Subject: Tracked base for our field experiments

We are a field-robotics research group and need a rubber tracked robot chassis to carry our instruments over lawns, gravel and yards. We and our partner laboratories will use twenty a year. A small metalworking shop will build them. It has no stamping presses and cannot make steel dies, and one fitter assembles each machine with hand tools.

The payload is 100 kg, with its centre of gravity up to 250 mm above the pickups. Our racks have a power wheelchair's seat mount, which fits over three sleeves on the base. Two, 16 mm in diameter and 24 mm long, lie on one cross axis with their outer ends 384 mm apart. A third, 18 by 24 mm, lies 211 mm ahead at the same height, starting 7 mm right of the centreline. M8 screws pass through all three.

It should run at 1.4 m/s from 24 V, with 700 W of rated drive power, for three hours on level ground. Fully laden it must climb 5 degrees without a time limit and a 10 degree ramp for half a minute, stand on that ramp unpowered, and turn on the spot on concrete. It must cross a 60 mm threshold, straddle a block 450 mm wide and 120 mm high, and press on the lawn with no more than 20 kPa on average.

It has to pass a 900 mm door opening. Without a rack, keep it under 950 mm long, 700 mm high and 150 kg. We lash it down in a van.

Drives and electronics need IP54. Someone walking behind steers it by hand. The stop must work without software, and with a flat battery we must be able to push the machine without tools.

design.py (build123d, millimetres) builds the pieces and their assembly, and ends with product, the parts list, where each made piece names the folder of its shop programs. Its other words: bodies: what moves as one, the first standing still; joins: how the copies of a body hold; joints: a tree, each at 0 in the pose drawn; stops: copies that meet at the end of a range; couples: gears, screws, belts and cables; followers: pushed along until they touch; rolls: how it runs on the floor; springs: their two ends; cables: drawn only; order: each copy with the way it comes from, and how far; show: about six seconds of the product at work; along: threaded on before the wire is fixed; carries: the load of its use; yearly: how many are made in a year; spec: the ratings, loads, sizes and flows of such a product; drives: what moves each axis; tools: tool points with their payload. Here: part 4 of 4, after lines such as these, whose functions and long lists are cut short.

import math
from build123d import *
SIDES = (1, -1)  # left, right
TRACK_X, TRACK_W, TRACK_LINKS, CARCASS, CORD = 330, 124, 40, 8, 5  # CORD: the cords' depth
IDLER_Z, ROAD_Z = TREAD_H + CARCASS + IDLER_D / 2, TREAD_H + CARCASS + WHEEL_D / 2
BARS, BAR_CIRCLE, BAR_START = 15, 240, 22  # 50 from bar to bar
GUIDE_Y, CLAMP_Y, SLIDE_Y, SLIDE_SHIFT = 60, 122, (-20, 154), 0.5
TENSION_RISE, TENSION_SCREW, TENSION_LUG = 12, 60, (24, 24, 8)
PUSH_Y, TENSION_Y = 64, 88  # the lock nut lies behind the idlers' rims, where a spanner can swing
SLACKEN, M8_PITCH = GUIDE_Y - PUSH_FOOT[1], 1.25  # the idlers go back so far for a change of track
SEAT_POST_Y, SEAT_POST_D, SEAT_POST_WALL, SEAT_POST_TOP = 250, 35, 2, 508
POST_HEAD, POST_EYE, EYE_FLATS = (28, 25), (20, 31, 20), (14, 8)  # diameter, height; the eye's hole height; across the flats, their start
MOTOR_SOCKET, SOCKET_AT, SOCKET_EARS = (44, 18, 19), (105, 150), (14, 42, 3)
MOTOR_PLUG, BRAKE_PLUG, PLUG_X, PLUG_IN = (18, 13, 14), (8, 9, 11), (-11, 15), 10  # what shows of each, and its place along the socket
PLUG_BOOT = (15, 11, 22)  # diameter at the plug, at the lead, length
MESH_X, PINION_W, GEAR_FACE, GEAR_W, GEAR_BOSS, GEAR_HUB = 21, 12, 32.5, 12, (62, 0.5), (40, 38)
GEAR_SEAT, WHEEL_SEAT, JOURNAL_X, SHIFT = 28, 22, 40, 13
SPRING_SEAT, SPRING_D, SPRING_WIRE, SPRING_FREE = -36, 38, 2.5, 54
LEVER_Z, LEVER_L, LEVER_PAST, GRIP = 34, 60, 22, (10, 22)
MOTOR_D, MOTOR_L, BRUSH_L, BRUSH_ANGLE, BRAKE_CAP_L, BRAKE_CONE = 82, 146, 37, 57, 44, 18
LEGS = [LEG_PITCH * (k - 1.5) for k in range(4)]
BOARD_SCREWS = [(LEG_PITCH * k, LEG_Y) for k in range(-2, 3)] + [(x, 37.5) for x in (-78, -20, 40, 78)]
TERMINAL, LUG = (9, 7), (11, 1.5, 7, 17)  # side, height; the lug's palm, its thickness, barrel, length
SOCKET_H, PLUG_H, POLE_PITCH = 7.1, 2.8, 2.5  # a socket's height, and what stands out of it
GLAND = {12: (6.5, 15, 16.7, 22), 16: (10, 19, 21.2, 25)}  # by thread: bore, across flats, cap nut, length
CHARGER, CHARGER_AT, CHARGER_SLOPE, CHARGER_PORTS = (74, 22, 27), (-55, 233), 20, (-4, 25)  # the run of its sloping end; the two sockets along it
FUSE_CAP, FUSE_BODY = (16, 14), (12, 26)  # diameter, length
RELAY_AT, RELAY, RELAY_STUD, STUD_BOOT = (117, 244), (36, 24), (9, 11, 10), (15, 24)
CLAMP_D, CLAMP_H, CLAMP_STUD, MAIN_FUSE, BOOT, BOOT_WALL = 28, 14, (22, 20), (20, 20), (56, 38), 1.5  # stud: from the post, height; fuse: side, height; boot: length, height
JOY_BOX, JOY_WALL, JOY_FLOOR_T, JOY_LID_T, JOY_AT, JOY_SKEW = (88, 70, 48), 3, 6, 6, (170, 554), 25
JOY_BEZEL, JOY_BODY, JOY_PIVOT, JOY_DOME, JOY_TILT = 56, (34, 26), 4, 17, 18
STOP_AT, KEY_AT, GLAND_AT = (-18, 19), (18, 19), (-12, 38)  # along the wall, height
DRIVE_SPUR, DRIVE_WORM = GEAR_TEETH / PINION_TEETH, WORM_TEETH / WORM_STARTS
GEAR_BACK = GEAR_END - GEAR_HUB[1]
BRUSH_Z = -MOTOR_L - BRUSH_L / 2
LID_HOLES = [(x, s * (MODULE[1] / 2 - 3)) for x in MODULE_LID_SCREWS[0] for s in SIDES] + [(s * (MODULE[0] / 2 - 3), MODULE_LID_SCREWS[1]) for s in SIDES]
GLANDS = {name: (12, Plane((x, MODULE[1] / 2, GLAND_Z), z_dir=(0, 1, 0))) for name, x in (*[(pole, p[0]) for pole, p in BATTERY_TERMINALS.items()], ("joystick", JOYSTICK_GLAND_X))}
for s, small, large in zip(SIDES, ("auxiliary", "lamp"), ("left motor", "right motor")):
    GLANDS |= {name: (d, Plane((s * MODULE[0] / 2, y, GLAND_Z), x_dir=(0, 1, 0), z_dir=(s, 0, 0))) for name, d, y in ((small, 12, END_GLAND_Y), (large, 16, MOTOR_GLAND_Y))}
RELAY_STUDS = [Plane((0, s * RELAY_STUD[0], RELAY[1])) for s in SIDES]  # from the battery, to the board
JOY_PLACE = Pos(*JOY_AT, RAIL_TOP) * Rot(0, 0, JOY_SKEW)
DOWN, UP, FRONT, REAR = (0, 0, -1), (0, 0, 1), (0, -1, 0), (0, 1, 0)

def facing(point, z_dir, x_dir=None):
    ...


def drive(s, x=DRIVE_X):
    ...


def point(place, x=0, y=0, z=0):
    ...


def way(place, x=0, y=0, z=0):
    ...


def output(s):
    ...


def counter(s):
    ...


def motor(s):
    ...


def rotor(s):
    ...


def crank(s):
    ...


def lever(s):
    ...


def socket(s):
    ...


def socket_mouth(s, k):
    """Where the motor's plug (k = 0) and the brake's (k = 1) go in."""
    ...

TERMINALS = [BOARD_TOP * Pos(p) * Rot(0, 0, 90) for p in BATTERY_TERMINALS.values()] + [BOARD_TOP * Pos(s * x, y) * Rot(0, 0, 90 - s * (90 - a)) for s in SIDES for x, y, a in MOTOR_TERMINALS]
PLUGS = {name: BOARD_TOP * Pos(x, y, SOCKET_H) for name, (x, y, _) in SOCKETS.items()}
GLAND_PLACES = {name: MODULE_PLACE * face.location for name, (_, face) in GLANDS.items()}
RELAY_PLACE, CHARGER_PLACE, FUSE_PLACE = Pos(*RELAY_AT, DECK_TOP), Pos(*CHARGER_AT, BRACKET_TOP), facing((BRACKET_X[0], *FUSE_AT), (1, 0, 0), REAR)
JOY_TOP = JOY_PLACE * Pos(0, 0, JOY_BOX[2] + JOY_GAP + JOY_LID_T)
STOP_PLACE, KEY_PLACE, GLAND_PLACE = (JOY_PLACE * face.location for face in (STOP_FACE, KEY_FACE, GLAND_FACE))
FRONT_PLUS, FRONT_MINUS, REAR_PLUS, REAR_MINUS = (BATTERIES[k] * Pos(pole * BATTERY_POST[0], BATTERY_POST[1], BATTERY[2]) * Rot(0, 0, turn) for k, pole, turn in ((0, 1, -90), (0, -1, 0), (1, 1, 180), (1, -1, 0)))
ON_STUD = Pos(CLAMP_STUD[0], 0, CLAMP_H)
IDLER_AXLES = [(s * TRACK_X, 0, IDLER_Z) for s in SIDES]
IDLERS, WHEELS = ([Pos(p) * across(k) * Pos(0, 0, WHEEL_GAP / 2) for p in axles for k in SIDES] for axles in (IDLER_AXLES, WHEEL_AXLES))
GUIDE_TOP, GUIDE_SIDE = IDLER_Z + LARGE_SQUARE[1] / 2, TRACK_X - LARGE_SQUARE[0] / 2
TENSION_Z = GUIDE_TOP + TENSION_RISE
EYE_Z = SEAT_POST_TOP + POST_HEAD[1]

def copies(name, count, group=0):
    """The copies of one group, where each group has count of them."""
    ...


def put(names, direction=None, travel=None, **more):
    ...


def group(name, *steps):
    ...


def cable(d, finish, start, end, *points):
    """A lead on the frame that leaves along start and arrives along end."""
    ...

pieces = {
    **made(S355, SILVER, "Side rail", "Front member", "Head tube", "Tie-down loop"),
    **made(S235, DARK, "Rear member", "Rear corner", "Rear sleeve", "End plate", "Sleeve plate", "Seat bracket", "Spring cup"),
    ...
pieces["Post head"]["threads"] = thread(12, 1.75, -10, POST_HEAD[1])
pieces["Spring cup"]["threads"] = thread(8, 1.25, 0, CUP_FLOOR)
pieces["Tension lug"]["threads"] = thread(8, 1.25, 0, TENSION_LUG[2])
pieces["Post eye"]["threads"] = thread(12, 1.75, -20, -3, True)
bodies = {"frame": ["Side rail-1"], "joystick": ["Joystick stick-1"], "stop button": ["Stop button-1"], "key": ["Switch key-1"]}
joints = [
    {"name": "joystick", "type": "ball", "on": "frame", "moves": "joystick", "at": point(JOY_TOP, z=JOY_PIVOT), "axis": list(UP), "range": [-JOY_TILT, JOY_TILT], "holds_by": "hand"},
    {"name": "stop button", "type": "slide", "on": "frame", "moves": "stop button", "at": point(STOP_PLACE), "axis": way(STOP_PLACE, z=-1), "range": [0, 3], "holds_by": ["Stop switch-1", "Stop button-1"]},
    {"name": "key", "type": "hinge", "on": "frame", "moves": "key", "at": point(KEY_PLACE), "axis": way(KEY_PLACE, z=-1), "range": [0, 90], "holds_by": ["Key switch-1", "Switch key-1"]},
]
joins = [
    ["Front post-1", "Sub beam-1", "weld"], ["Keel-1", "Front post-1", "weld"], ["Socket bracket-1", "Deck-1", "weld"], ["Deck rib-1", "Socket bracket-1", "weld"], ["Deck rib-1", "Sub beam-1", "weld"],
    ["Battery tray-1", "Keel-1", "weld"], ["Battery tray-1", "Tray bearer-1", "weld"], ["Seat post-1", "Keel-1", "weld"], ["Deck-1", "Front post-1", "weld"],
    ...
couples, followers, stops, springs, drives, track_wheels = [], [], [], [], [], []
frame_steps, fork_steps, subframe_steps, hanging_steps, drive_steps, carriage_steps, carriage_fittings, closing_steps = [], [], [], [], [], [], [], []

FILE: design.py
for i, (s, side) in enumerate(zip(SIDES, ("left", "right"))):
    one = lambda name: f"{name}-{i + 1}"
    some = lambda name, count: copies(name, count, i)
    out, inward = (s, 0, 0), (-s, 0, 0)
    lid_up, lid_down, to_tail, to_motor = (way(drive(s), *v) for v in (UP, DOWN, REAR, FRONT))
    bearing = lambda kind, k: [some(f"{kind} bearing {ring_name}", 2)[k] for ring_name in ("outer", "inner")]
    disc_screws, stay_washers = some("Disc screw", BARS + 4), some("Stay washer", 2)
    axles = some("Wheel axle", 4)

    # MIG welds of the frame, the subframe and the undercarriage
    joins += [[one(a), b if b[-1].isdigit() else one(b), "weld"] for a, b in (
        ("Side rail", "Front member-1"), ("Side rail", "Rear corner"), ("Head tube", "Side rail"), ("Rear sleeve", "Side rail"), ("Rear sleeve", "Rear member-1"), ("Rear corner", "Rear sleeve"),
        ("End plate", "Rear corner"), ("Seat bracket", "Side rail"), ("Tie-down loop", "Side rail"), ("Spring cup", "Rear sleeve"), ("Stay weld nut", "Rear sleeve"), ("Stay tube", "Motor arm"),
        ("Arm hanger", "Motor arm"), ("Spring seat", "Motor arm"), ("Motor plate", "Motor arm"), ("Rear post", "Motor arm"), ("Foot plate", "Rear post"), ("Rear post", "Tray bearer-1"), ("Fork stem", "Fork"),
        ("Track beam", "Cross tube-1"), ("Track beam", "Cross tube-2"), ("Beam plate", "Track beam"), ("Idler bracket", "Track beam"), ("Strut", "Cross tube-1"), ("Mounting pad", "Cross tube-2"),
        ("Slide guide", "Beam plate"), ("Tension lug", "Slide guide"), ("Weld nut", "Slide guide"), ("Push lug", "Idler slide"), ("Idler axle", "Idler slide"))]
    joins += [[name, one("Track beam"), "weld"] for name in axles[:3]] + [[axles[3], one("Idler bracket"), "weld"]] + [[name, one("Rear sleeve"), "weld"] for name in some("Sleeve plate", 2)]
    joins += [[name, one(host), "crimp"] for kind, host in (("Rivet nut", "Side rail"), ("Subframe nut", "Side rail"), ("Box nut", "Rear sleeve")) for name in some(kind, 2)]
    joins += [[name, one("Head tube"), "press"] for name in some("Stem bearing", 2)]
    joins += [[one("Front reflector"), one("Side rail"), "glue"], [one("Rear reflector"), one("End plate"), "glue"]]
    joins += [[one(a), one(b), "press"] for a, b in (
        ("Cap O-ring", "Head tube"), ("Cap O-ring", "Head cap"), ("Shaft seal", "Seal cover"), ("Sealing cap", "Gear case"), ("Worm pin", "Worm"), ("Worm pin", "Worm shaft"),
        ("Crank pin", "Freewheel crank"), ("Freewheel lever", "Freewheel crank"), ("Lever grip", "Freewheel lever"))]
    joins += [[name, one(host), "press"] for kind, host in (("Output bearing inner", "Output shaft"), ("Gear bearing inner", "Countershaft"), ("Worm bearing inner", "Worm shaft"), ("Case dowel", "Gear case"))
              for name in some(kind, 2)]

    bodies[f"{side} sprocket"] = [one(n) for n in ("Output shaft", "Hub", "Hub washer", "Hub nut", "Gear spacer", "Freewheel spring", "Long key", "Hub key")]
    bodies[f"{side} sprocket"] += some("Output bearing inner", 2) + [one("Sprocket cage"), one("Sprocket disc")] + disc_screws + some("Hub screw", 4)
    bodies[f"{side} output gear"] = [one("Output gear")]
    bodies[f"{side} countershaft"] = [one(n) for n in ("Countershaft", "Worm wheel", "Short key", "Wheel spacer")] + some("Gear bearing inner", 2)
    bodies[f"{side} armature"] = [one(n) for n in ("Armature", "Brake disc", "Worm shaft", "Worm", "Worm pin", "Shaft circlip")] + some("Worm bearing inner", 2)
    bodies[f"{side} freewheel lever"] = [one(n) for n in ("Freewheel crank", "Crank O-ring", "Crank pin", "Crank clip", "Freewheel lever", "Lever grip")]
    bodies[f"{side} tensioner"] = [one(n) for n in ("Idler slide", "Idler axle", "Push lug")] + some("Idler bearing inner", 4) + some("Bearing spacer", 2) + some("Axle nut", 2)
    bodies[f"{side} tension screw"] = [one("Tension screw"), one("Tension nut")]
    bodies[f"{side} clamp screw"] = [one("Clamp screw"), one("Clamp nut")]
    hinge = lambda name, at, axis=(1, 0, 0), **more: {"name": name, "type": "hinge", "on": "frame", "moves": name, "at": at, "axis": list(axis), **more}
    joints += [
        hinge(f"{side} sprocket", point(drive(s))), hinge(f"{side} countershaft", point(counter(s))), hinge(f"{side} armature", point(motor(s)), to_tail),
        hinge(f"{side} freewheel lever", point(crank(s)), way(drive(s), z=-s), range=[0, 180 + 2 * LEVER_PAST], holds_by=[one("Crank pin"), one("Output gear")]),
        {"name": f"{side} output gear", "type": "slide", "on": f"{side} sprocket", "moves": f"{side} output gear", "at": point(output(s), z=MESH_X), "axis": list(out), "range": [-SHIFT, 0]},
    ]
    # The tensioner stands with the track taut (500 N a strand: 100 N on the middle of the upper run sinks it by 25), and goes 20 further forward as a track stretches.
    backed_off = {f"{side} clamp screw": 360, f"{side} tension screw": 360 * SLACKEN / M8_PITCH}
    joints += [
        hinge(f"{side} clamp screw", [s * GUIDE_SIDE, CLAMP_Y, IDLER_Z], inward, type="screw", pitch=M8_PITCH, range=[0, 360], holds_by=[one("Clamp nut"), one("Weld nut")]),
        hinge(f"{side} tension screw", [s * TRACK_X, TENSION_Y, TENSION_Z], REAR, type="screw", pitch=M8_PITCH, range=[0, backed_off[f"{side} tension screw"]], holds_by=[one("Tension nut"), one("Tension lug")]),
        hinge(f"{side} tensioner", list(IDLER_AXLES[i]), REAR, type="slide", range=[0, SLACKEN], after=backed_off, holds_by=[one("Clamp screw"), one("Idler slide")]),
    ]
    stops += [{"joint": f"{side} tensioner", "at": SLACKEN, "between": [one("Push lug"), one("Slide guide")]}, {"joint": f"{side} tensioner", "at": 0, "between": [some("Front idler", 2)[0], one("Track")]}]
    couples += [
        {"follows": f"{side} countershaft", "drive": f"{side} sprocket", "ratio": -DRIVE_SPUR, "between": [one("Countershaft"), one("Output gear")]},
        {"follows": f"{side} armature", "drive": f"{side} countershaft", "ratio": -DRIVE_WORM, "between": [one("Worm"), one("Worm wheel")]},
    ]
    followers += [{"joint": f"{side} output gear", "between": [one("Output gear"), one("Crank pin")], "toward": 1}]
    stops += [{"joint": f"{side} freewheel lever", "at": at, "between": [one("Lever grip"), one("Motor arm")]} for at in (0, 180 + 2 * LEVER_PAST)]
    stops += [{"joint": f"{side} output gear", "at": 0, "between": [one("Output gear"), one("Gear spacer")]}]
    springs += [{"copy": one("Freewheel spring"), "from": [f"{side} sprocket", point(output(s), z=SPRING_SEAT)], "to": [f"{side} output gear", point(output(s), z=GEAR_BACK)]}]
    # 350 W at 3200 rpm is 1.04 N m; through 32.6 : 1 at 75 % that is 25 N m, 80 N m at the 55 A current limit, and 1.4 m/s
    drives += [{"joint": f"{side} sprocket", "by": [one("Motor stator"), one("Armature")], "rated": 25, "peak": 80, "speed": 588, "brake": True}]

    frame_steps += [
        put(one("Side rail"), out, 40), put(one("Head tube"), FRONT, 50), put(one("Rear sleeve"), UP, 70), put(some("Sleeve plate", 2)[0], FRONT, 20), put(some("Sleeve plate", 2)[1], REAR, 20),
        put(one("Rear corner"), out, 40), put(one("End plate"), out, 20), put(one("Seat bracket"), inward, 20), put(one("Tie-down loop"), DOWN, 20), put([one("Spring cup"), one("Stay weld nut")], DOWN, 30),
    ]
    subframe_steps += [
        put(one("Rear post"), out, 30), put(one("Foot plate"), DOWN, 20), put(one("Motor arm"), lid_up, 30), put(one("Motor plate"), lid_down, 20), put(one("Arm hanger"), out, 20),
        put(one("Spring seat"), UP, 20), put(one("Stay tube"), UP, 70),
    ]
    hanging_steps += [
        put(one("Rubber spring"), DOWN, 60),
        group(f"{side} stay", put(one("Stay")), put(one("Stay nut"), UP, 60), put(stay_washers[1], DOWN, 130)), put(f"@{side} stay", DOWN, 30),
    ]
    fork_steps += [
        put(some("Rivet nut", 2) + some("Box nut", 2), UP, 30), put(some("Stem bearing", 2)[0], DOWN, 20), put(some("Stem bearing", 2)[1], UP, 40),
        group(f"{side} fork", put(one("Fork")), put(one("Fork stem"), UP, 20)), put(f"@{side} fork", DOWN, 90), put(one("Stem washer"), UP, 30), put(one("Stem nut"), UP, 30),
        group(f"{side} cap", put(one("Head cap")), put(one("Cap O-ring"), in_place="opened")), put(f"@{side} cap", UP, 20),
        put(one("Pivot screw"), out, 50), put(one("Pivot bush"), inward, 40), put(one("Pivot nut"), inward, 20),
    ]
    drive_steps += [
        group(f"{side} worm shaft", put(one("Worm shaft")), put(one("Worm"), to_motor, 70), put(one("Worm pin"), way(rotor(s), 1), 25), put(bearing("Worm", 0), to_motor, 20)),
        group(f"{side} output shaft", put(one("Output shaft")), put(one("Freewheel spring"), out, 170), put(one("Long key"), way(output(s), 1), 10)),
        group(f"{side} countershaft", put(one("Countershaft")), put(one("Short key"), way(counter(s), 1), 10)),
        group(f"{side} seal cover", put(one("Seal cover")), put(one("Shaft seal"), inward, 15)),
        group(f"{side} lid", put(one("Freewheel crank")), put(one("Crank O-ring"), in_place="opened"), put(one("Crank pin"), lid_down, 15), put(one("Gear lid"), lid_up, 50), put(one("Crank clip"), way(crank(s), -1), 20),
              put(one("Freewheel lever"), way(lever(s), z=1), 20), put(one("Lever grip"), way(lever(s), z=1), 25)),
        group(f"{side} gearmotor", put(one("Gear case")), put(some("Case dowel", 2), lid_up, 20), put(f"@{side} worm shaft", to_motor, 175), put(bearing("Worm", 1), to_tail, 30),
              put(one("Shaft circlip"), in_place="opened"), put(one("Bore circlip"), in_place="opened"), put(one("Sealing cap"), to_tail, 10), put(one("Motor O-ring"), to_motor, 10),
              put([one(n) for n in ("Motor stator", "Brush ring", "Armature", "Drive end bearing", "Brush end bearing", "Brake disc", "Brake magnet", "Brake cap")]
                  + some("Brush cap", 2) + some("Brake cap screw", 2), to_motor, 20), put(some("Motor screw", 4), to_motor, 260),
              put(one("Worm wheel"), lid_up, 95), put(one("Output gear"), lid_up, 95), put(f"@{side} output shaft", inward, 190), put(f"@{side} countershaft", out, 115),
              put(one("Gear spacer"), out, 100), put(one("Wheel spacer"), inward, 45),
              *[step for k, direction in enumerate((out, inward)) for step in (
                  put(bearing("Output", k), direction, 90), put(bearing("Gear", k), direction, 20),
                  put([some(name, 2)[k] for name in ("Output shim", "Countershaft shim", "Cover O-ring")], direction, 90))],
              put(f"@{side} seal cover", out, 90), put(some("Seal cover screw", 4), out, 20), put(one("Blind cover"), inward, 10), put(some("Blind cover screw", 4), inward, 15),
              put(one("Lid O-ring"), lid_up, 25), put(f"@{side} lid", lid_up, 40), put(some("Lid screw", 2), lid_up, 30), put(one("Hub key"), way(output(s), 1), 10)),
        put(f"@{side} gearmotor", path=[[round(8 * v, 2) for v in lid_down], [s * 200, 0, 0]]), put(some("Mounting screw", 4), lid_up, 40),
    ]
    carriage_steps += [
        put(one("Track beam"), DOWN, 20), put(one("Beam plate"), FRONT, 20), put(one("Idler bracket"), UP, 20), put(axles, out, 100), put(one("Slide guide"), FRONT, 20),
        put(one("Tension lug"), UP, 20), put(one("Weld nut"), inward, 20), put(one("Strut"), FRONT, 20), put(one("Mounting pad"), UP, 20),
    ]
    carriage_fittings += [
        group(f"{side} slide", put(one("Idler slide")), put(one("Idler axle"), out, 100), put(one("Push lug"), UP, 20)), put(f"@{side} slide", FRONT, 110),
        group(f"{side} tension screw", put(one("Tension screw")), put(one("Tension nut"), FRONT, 45)), put(f"@{side} tension screw", path=[[0, TENSION_Y + TENSION_LUG[2] + 2 - PUSH_Y, 0], [0, 0, 30]]),
        group(f"{side} clamp screw", put(one("Clamp screw")), put(one("Clamp nut"), out, 20)), put(f"@{side} clamp screw", inward, 20),
        put(one("Fork axle"), out, 70), put(some("Fork spacer", 2)[0], (1, 0, 0), 45), put(some("Fork spacer", 2)[1], (-1, 0, 0), 45),
    ]
    for kind, stock, places, first in (("Front idler", "Idler", IDLERS, 0), ("Road wheel", "Wheel", WHEELS, len(IDLERS))):
        for n in range(i * len(places) // 2, (i + 1) * len(places) // 2):
            name, copy, outward = f"{kind.lower()} {n + 1}", f"{kind}-{n + 1}", way(places[n], z=1)
            outers, inners = copies(f"{stock} bearing outer", 2, n), copies(f"{stock} bearing inner", 2, n)
            bodies[name] = [copy, *outers]
            joins += [[ring_name, copy, "press"] for ring_name in outers]
            joints += [hinge(name, point(places[n]), on=f"{side} tensioner" if places is IDLERS else "frame")]
            couples += [{"follows": name, "drive": f"{side} sprocket", "between": [copy, one("Sprocket cage")], "belt": one("Track")}]
            carriage_fittings += [
                group(name, put(copy), put([outers[0], inners[0]], way(places[n], z=-1), 20), put(f"Bearing spacer-{first + n + 1}", outward, 30), put([outers[1], inners[1]], outward, 20)),
                put(f"@{name}", outward, 55), put(f"Axle nut-{first + n + 1}", outward, 20),
            ]
    closing_steps += [
        put(some("Foot washer", 2), DOWN, 10), put(some("Foot bolt", 2), DOWN, 20), put(some("Fork screw", 2)[0], (1, 0, 0), 20), put(some("Fork screw", 2)[1], (-1, 0, 0), 20),
        group(f"{side} sprocket", put(one("Sprocket cage")), put(one("Hub"), inward, 20), put(some("Hub screw", 4), inward, 30)),
        put(f"@{side} sprocket", out, 170), put(one("Hub washer"), out, 90), put(one("Hub nut"), out, 90), put(one("Track"), in_place="wound"),
        put(one("Sprocket disc"), out, 30), put(disc_screws, out, 35),
        put([one("Front reflector"), one("Rear reflector")], out, 10),
        put([one(n) for n in ("Motor socket", "Motor plug", "Plug boot", "Brake plug")], DOWN, 20), put(some("Socket screw", 2), DOWN, 25),
    ]
    track_wheels += [[f"road wheel {8 * i + 3}", f"Road wheel-{8 * i + 3}"]]

# Screws without a lock nut go into metal with medium-strength threadlocker; so does the post eye.
order = [
    put("Front member-1"), *frame_steps, put("Rear member-1", REAR, 50),
    *fork_steps, put(copies("Rail screw", 2), UP, 20), put(copies("Subframe nut", 6), DOWN, 20), *hanging_steps,
    group("rear guard", put("Rear guard-1"), put(copies("Rear nut", 2), UP, 20)), put("@rear guard", DOWN, 30), put(copies("Rear washer", 2), UP, 20), put(copies("Rear bolt", 2), UP, 60),
    group("subframe", put("Tray bearer-1"), put("Battery tray-1", UP, 30), put("Keel-1", FRONT, 30), put("Front post-1", UP, 30), put("Sub beam-1", UP, 30), put("Seat post-1", UP, 30),
          put("Deck-1", UP, 120), put("Socket bracket-1", UP, 30), put("Deck rib-1", UP, 60), put("Post head-1", UP, 20), *subframe_steps),
    put("@subframe", DOWN, 300), put(copies("Hanger screw", 4) + copies("Beam screw", 2), DOWN, 40), put(copies("Stay washer", 4)[::2], DOWN, 25), put(copies("Stay lock nut", 2), DOWN, 25),
    put("Rail strip-1", (1, 0, 0), 10),
    *drive_steps,
    group("undercarriage", put(copies("Cross tube", 2)), *carriage_steps, *carriage_fittings), put("@undercarriage", DOWN, 150), *closing_steps,
    put("Battery-1", UP, 300), put("Battery-2", UP, 300), put(copies("Battery strap", 2), in_place="wound"),
    group("power board", put("Power board-1"), put(copies("Power terminal", len(TERMINALS)), UP, 10)),
    group("power module", put("Module base-1"), put(copies("Heat pad", len(LEGS)), UP, 30), put("@power board", UP, 30), put(copies("Board screw", len(BOARD_SCREWS)), UP, 35),
          *[put(f"{kind}-{n + 1}", way(GLAND_PLACES[name], z=1), 15) for kind, size in (("Module gland", 12), ("Motor gland", 16)) for n, name in enumerate(k for k, (d, _) in GLANDS.items() if d == size)]),
    put("@power module", UP, 135), put(copies("Module screw", 4), UP, 40),
    put(copies("Cable lug", len(TERMINALS)), UP, 20), put(copies("Terminal screw", len(TERMINALS)), UP, 25), put(["Joystick plug-1", "Auxiliary plug-1", *copies("Small plug", 3)], UP, 20),
    put("Module O-ring-1", UP, 10), put("Module cover-1", UP, 20), put(copies("Module cover screw", len(LID_HOLES)), UP, 12),
    put("Control fuse-1", (1, 0, 0), 30), put("Fuse nut-1", (-1, 0, 0), 25), put(["Charging socket-1", "Main relay-1"], UP, 110), put(copies("Deck screw", 4), UP, 30), put(copies("Stud boot", 2), UP, 15),
    put("Post eye-1", UP, 25), put("Eye bush-1", (-1, 0, 0), 20), put("Eye screw-1", (-1, 0, 0), 55), put("Pivot nut-3", (1, 0, 0), 20),
    put("Joystick box-1", UP, 20), put(copies("Box screw", 2), UP, 60), put("Cable gland-1", way(GLAND_PLACE, z=1), 15), put("Gland nut-1", way(GLAND_PLACE, z=-1), 10),
    put(["Stop switch-1", "Stop button-1"], way(STOP_PLACE, z=1), 30), put(["Key switch-1", "Switch key-1"], way(KEY_PLACE, z=1), 30),
    put(copies("Stop ring nut", 2), way(STOP_PLACE, z=-1), 25), put("Joystick gasket-1", UP, 10),
    group("joystick", put("Joystick lid-1"), put(["Joystick base-1", "Joystick stick-1"], UP, 30), put(copies("Joystick screw", 4), UP, 16)),
    put("@joystick", UP, 30), put(copies("Joystick screw", 4, 1), UP, 16),
    put(copies("Battery clamp", 2) + copies("Minus clamp", 2), UP, 25), put(copies("Terminal nut", 3), UP, 25), put("Main fuse-1", UP, 25), put(copies("Terminal boot", 2), UP, 45),
]

# Supply rails
#   24 V: two 12 V 75 Ah batteries in series: front plus, 80 A fuse on that clamp, main relay, M5 terminal on the power board; front minus linked to rear plus; rear minus to the other M5 terminal.
#     The 10 mm2 leads bear the fuse's 80 A for good and 110 A for seconds; relay, terminals and board are rated for the 110 A. The pack's two end clamps and the relay's studs are covered; the two bare clamps are one node, and the frame is on none.
#   24 V control: from the relay's battery stud through a 3 A fuse and the key switch; it feeds the lighting lead and the 12 V converter. With the key off nothing draws on the batteries.
#   24 V run: the control rail behind the stop button; it feeds the relay's coil, both brakes, the bridges' enable and, through 165 ohm, the precharge of their capacitors; 1.7 A with the control rail.
#   12 V and 5 V: R-78HB12 (72 V in) for the gate drivers and comparators, and L7805 behind it for the ATtiny816, the current amplifiers and the joystick, 60 mA.
#   The firmware limits each motor to 55 A, folds that back to 19 A by its heating and by two thermistors, delays the brakes and drops the relay at low voltage. After the key or the stop
#     it waits for the precharge and a centred stick. The firmware is not part of this design.
# Loads
#   Left and right motor: a synchronous bridge each, of four IPT015N10N5 (100 V) with two IR2184, 16 W at 55 A; 0.5 milliohm with Kelvin tracks in the motor's lead and an INA240, whose comparators
#     shut both bridges at 69 A without the controller. M5 terminals, 2 x 6 mm2 through a gland, the socket under the deck and its orange plug to the brush ring.
#     The bridges pulse in turn, so eight 63 V hybrid capacitors of 4.6 A share 28 A of ripple at most; a 5.0SMDJ33A holds the link under 54 V.
#   Left and right brake: a BUK9832-55A low-side switch each, JST XH, two more cores of the motor's lead and the small orange plug; 0.5 A.
#   Main relay: a third such switch; its coil, the control rail's feed and the charger's inhibit share a four-core lead and a JST XH; 0.13 A.
#   Joystick, key and stop button: one nine-core lead, JST XH. Each axis has two opposed signals of 0.5 to 4.5 V with pull-downs and filters, so a broken core reads as a fault.
#     The button drops the relay, shuts the bridges and closes both brakes without the controller.
#   Lighting lead: 24 V, JST XH, tied back under the right front arm.
#   Charging socket: its own fuse, 2 x 2.5 mm2 from behind the main fuse and from the minus clamp; the charger's plug earths its third pole, which shuts the bridges.
RUBBER, RED, BLUE = "black rubber", "#d8402a plastic", "#2a63b8 plastic"
LEFT, RIGHT = (1, 0, 0), (-1, 0, 0)
outside, inside = ({name: Vector(point(p, z=GLAND[GLANDS[name][0]][3] if outer else -8)) for name, p in GLAND_PLACES.items()} for outer in (True, False))
barrels, plug_tops = [point(p, LUG[3] - 4, 0, TERMINAL[1] + LUG[2] / 2) for p in TERMINALS], {name: Vector(point(p, z=PLUG_H)) for name, p in PLUGS.items()}
stud_ends, boot_ends = ([Vector(point(RELAY_PLACE * stud.location, z=z)) for stud in RELAY_STUDS] for z in (RELAY_STUD[2], STUD_BOOT[1]))
on_stud = lambda clamp, x, y, z: point(clamp * ON_STUD, x, y, z)
cables = [
    cable(6, RED, FRONT, DOWN, on_stud(FRONT_PLUS, MAIN_FUSE[0] / 2, 3, 8), on_stud(FRONT_PLUS, 30, 3, 8), (108, 315, 464), (116, 275, 478), boot_ends[0] + (0, 1, 8), stud_ends[0]),
    cable(6, RED, UP, FRONT, stud_ends[1], boot_ends[1] + (0, 0, 6), (108, 250, 483), (88, 292, 488), (58, 352, 500), (30, 380, 504), (6, 366, 502), (12, 336, 484), (40, 302, 446), (52, 274, 428), outside["plus"],
          inside["plus"], barrels[1]),
    cable(6, RUBBER, REAR, REAR, on_stud(FRONT_MINUS, 0, 6.5, 3), (-64, 450, 450), on_stud(REAR_PLUS, 0, -6.5, 3)),
    cable(6, BLUE, RIGHT, FRONT, on_stud(REAR_MINUS, 7.5, 3, 3), on_stud(REAR_MINUS, 30, 3, 4), (-2, 472, 464), (-30, 436, 460), (-18, 385, 446), (14, 320, 444), (27, 280, 434), outside["minus"], inside["minus"], barrels[0]),
    cable(4, BLUE, RIGHT, FRONT, on_stud(REAR_MINUS, 7.5, -3, 3), on_stud(REAR_MINUS, 30, -3, 5), (-12, 478, 470), (-52, 452, 471), (-104, 440, 452), (-116, 385, 442), (-82, 315, 456), (-62, 280, 490),
          point(CHARGER_PLACE, -6, CHARGER[1] / 2, 14)),
    cable(4, RUBBER, FRONT, FRONT, on_stud(FRONT_PLUS, MAIN_FUSE[0] / 2, -3.5, 8), on_stud(FRONT_PLUS, 30, -3.5, 8), (66, 338, 444), (-2, 338, 458), (-46, 284, 488), point(CHARGER_PLACE, 6, CHARGER[1] / 2, 14)),
    cable(5, RUBBER, UP, FRONT, stud_ends[0] + (-4, 0, 0), boot_ends[0] + (-5, 1, 3), (98, 261, 469), (62, 272, 468), (36, 275, 496), (9, 275, 517), (-32, 275, 526), (-82, 275, 523), (-124, 276, 503), (-148, 264, 497),
          point(FUSE_PLACE, FUSE_BODY[0] / 2, 0, 4 - FUSE_BODY[1])),
    cable(5, RUBBER, FRONT, REAR, point(FUSE_PLACE, -FUSE_BODY[0] / 2, 0, 4 - FUSE_BODY[1]), (-162, 190, 493), (-158, 160, 497), (-119, 148, 500), (-40, 168, 500), (70, 153, 500), (135, 148, 492), (151, 169, 461),
          (140, 200, 430)),
    cable(5, RUBBER, LEFT, RIGHT, inside["auxiliary"], outside["auxiliary"], (143, 200, 425), (153, 221, 423), point(RELAY_PLACE, RELAY[0] / 2, -6, 17)),
    cable(2, RUBBER, UP, RIGHT, (138, 199, 427), (120, 208, 444), (60, 216, 444), (10, 222, 458), (-4, 226, 486), point(CHARGER_PLACE, CHARGER[0] / 2, -6, 6)),
    cable(6, RUBBER, way(GLAND_PLACE, z=1), FRONT, point(GLAND_PLACE, z=-8), point(GLAND_PLACE, z=22), (99, 502, 562), (95, 474, 602), (84, 422, 623), (70, 365, 613), (55, 322, 568), (40, 290, 524), (50, 286, 484),
          (72, 281, 444), outside["joystick"], inside["joystick"]),
    cable(5, RUBBER, RIGHT, FRONT, inside["lamp"], outside["lamp"], (-146, 190, 432), (-166, 160, 442), (-186, 110, 443), (-205, 60, 444)),
    cable(2.5, RUBBER, FRONT, UP, (-205, 60, 444), (-205, 36, 444), (-205, 12, 440), (-205, 4, 430), (-205, 15, 423), (-205, 36, 431), (-205, 46, 444)),
    cable(3, RUBBER, way(JOY_PLACE, 1), UP, point(GLAND_PLACE, z=-8), point(JOY_PLACE, -23, -12, 31), point(JOY_PLACE, -8, -9, 24), point(JOY_TOP, 2, -4, 8 - JOY_BODY[1])),
]
for x, z in (STOP_AT, KEY_AT):  # two cores to each switch
    cables += [cable(2, colour, way(JOY_PLACE, 1), way(JOY_PLACE, 0, 1), point(GLAND_PLACE, z=-8), point(JOY_PLACE, -24, -12 - k, 30), point(JOY_PLACE, x + 2 * k, -4, z + 1), point(JOY_PLACE, x + 2 * k, JOY_BOX[1] / 2 - 24, z))
               for colour, k in ((RED, -1), (BLUE, 1))]
for name, lead in (("joystick", "joystick"), ("auxiliary", "auxiliary"), ("lamp", "lamp"), ("left brake", "left motor"), ("right brake", "right motor")):  # from the sheath's end to the plugs
    cables += [cable(1.5, RUBBER, way(GLAND_PLACES[lead], z=-1), DOWN, inside[lead], inside[lead] * 0.4 + plug_tops[name] * 0.6 + Vector(way(GLAND_PLACES[lead], z=-2)) + (0, 0, 7), plug_tops[name])]
for i, (s, lead) in enumerate(zip(SIDES, ("left motor", "right motor"))):
    for k, (colour, dy) in enumerate(((RED, 2.4), (BLUE, -2.4))):
        end = 2 + 2 * i + k
        cables += [cable(4.5, colour, (-s, 0, 0), way(TERMINALS[end], -1), inside[lead] + (0, dy, 0), point(TERMINALS[end], LUG[3] + 4, 0, TERMINAL[1] + LUG[2] / 2), barrels[end])]
    ring_entry = motor(s) * facing((-s * (MOTOR_D / 2 + 1), 0, BRUSH_Z), (-s, 0, 0))
    cables += [
        # The motor's lead winds round the deck's edge, and hangs in a wide loop under its plug
        cable(10, RUBBER, (s, 0, 0), FRONT, inside[lead], outside[lead], (s * 147, 168, 424), (s * 159, 193, 415), (s * 150, 214, 401), (s * 127, 220, 388), (s * 104, 208, 383), (s * 93, 186, 386),
              point(socket(s), PLUG_X[0], s * MOTOR_SOCKET[1] / 2, -10)),
        cable(10, RUBBER, DOWN, (s, 0, 0), point(socket_mouth(s, 0), z=-MOTOR_PLUG[2]), point(socket_mouth(s, 0), z=-MOTOR_PLUG[2] - PLUG_BOOT[2]), (s * 88, 160, 320), (s * 82, 187, 308), (s * 82, 212, 318),
              (s * 92, 224, 343), (s * 106, 214, 366), (s * 123, 193, 376), point(ring_entry)),
        cable(4, RUBBER, DOWN, (-s, 0, -1), point(socket_mouth(s, 1), z=-BRAKE_PLUG[2]), (s * 117, 151, 350), (s * 95, 154, 330)),
    ]

product = {
    "name": "Rubber tracked robot chassis",
    "yearly": 20,
    "pieces": pieces, "bodies": bodies, "joins": joins, "joints": joints, "couples": couples, "followers": followers, "stops": stops, "springs": springs, "drives": drives,
    "rolls": {"along": list(FRONT), "wheels": track_wheels, "driven_by": "road wheel 3"},
    "cables": cables, "order": order,
    "tools": [{"on": "Post eye-1", "at": [0, SEAT_POST_Y, EYE_Z + POST_EYE[2]], "payload_kg": 100}],
    "carries": [{"on": copies("Side rail", 2), "newtons": 1000}],
    "show": [
        {"move": {"joystick.tilt": JOY_TILT}, "seconds": 0.4}, {"move": {"left sprocket": 400, "right sprocket": 400}, "seconds": 2.6},
        {"move": {"joystick.tilt": -JOY_TILT}, "seconds": 0.5}, {"move": {"left sprocket": 0, "right sprocket": 0}, "seconds": 2.6}, {"move": {"joystick.tilt": 0}, "seconds": 0.3},
    ],
    "spec": {"grams": 120000, "volts": 24, "watts": 700, "ip": 54, "loads": [{"joint": d["joint"], "newton_metres": d["peak"]} for d in drives]},
}
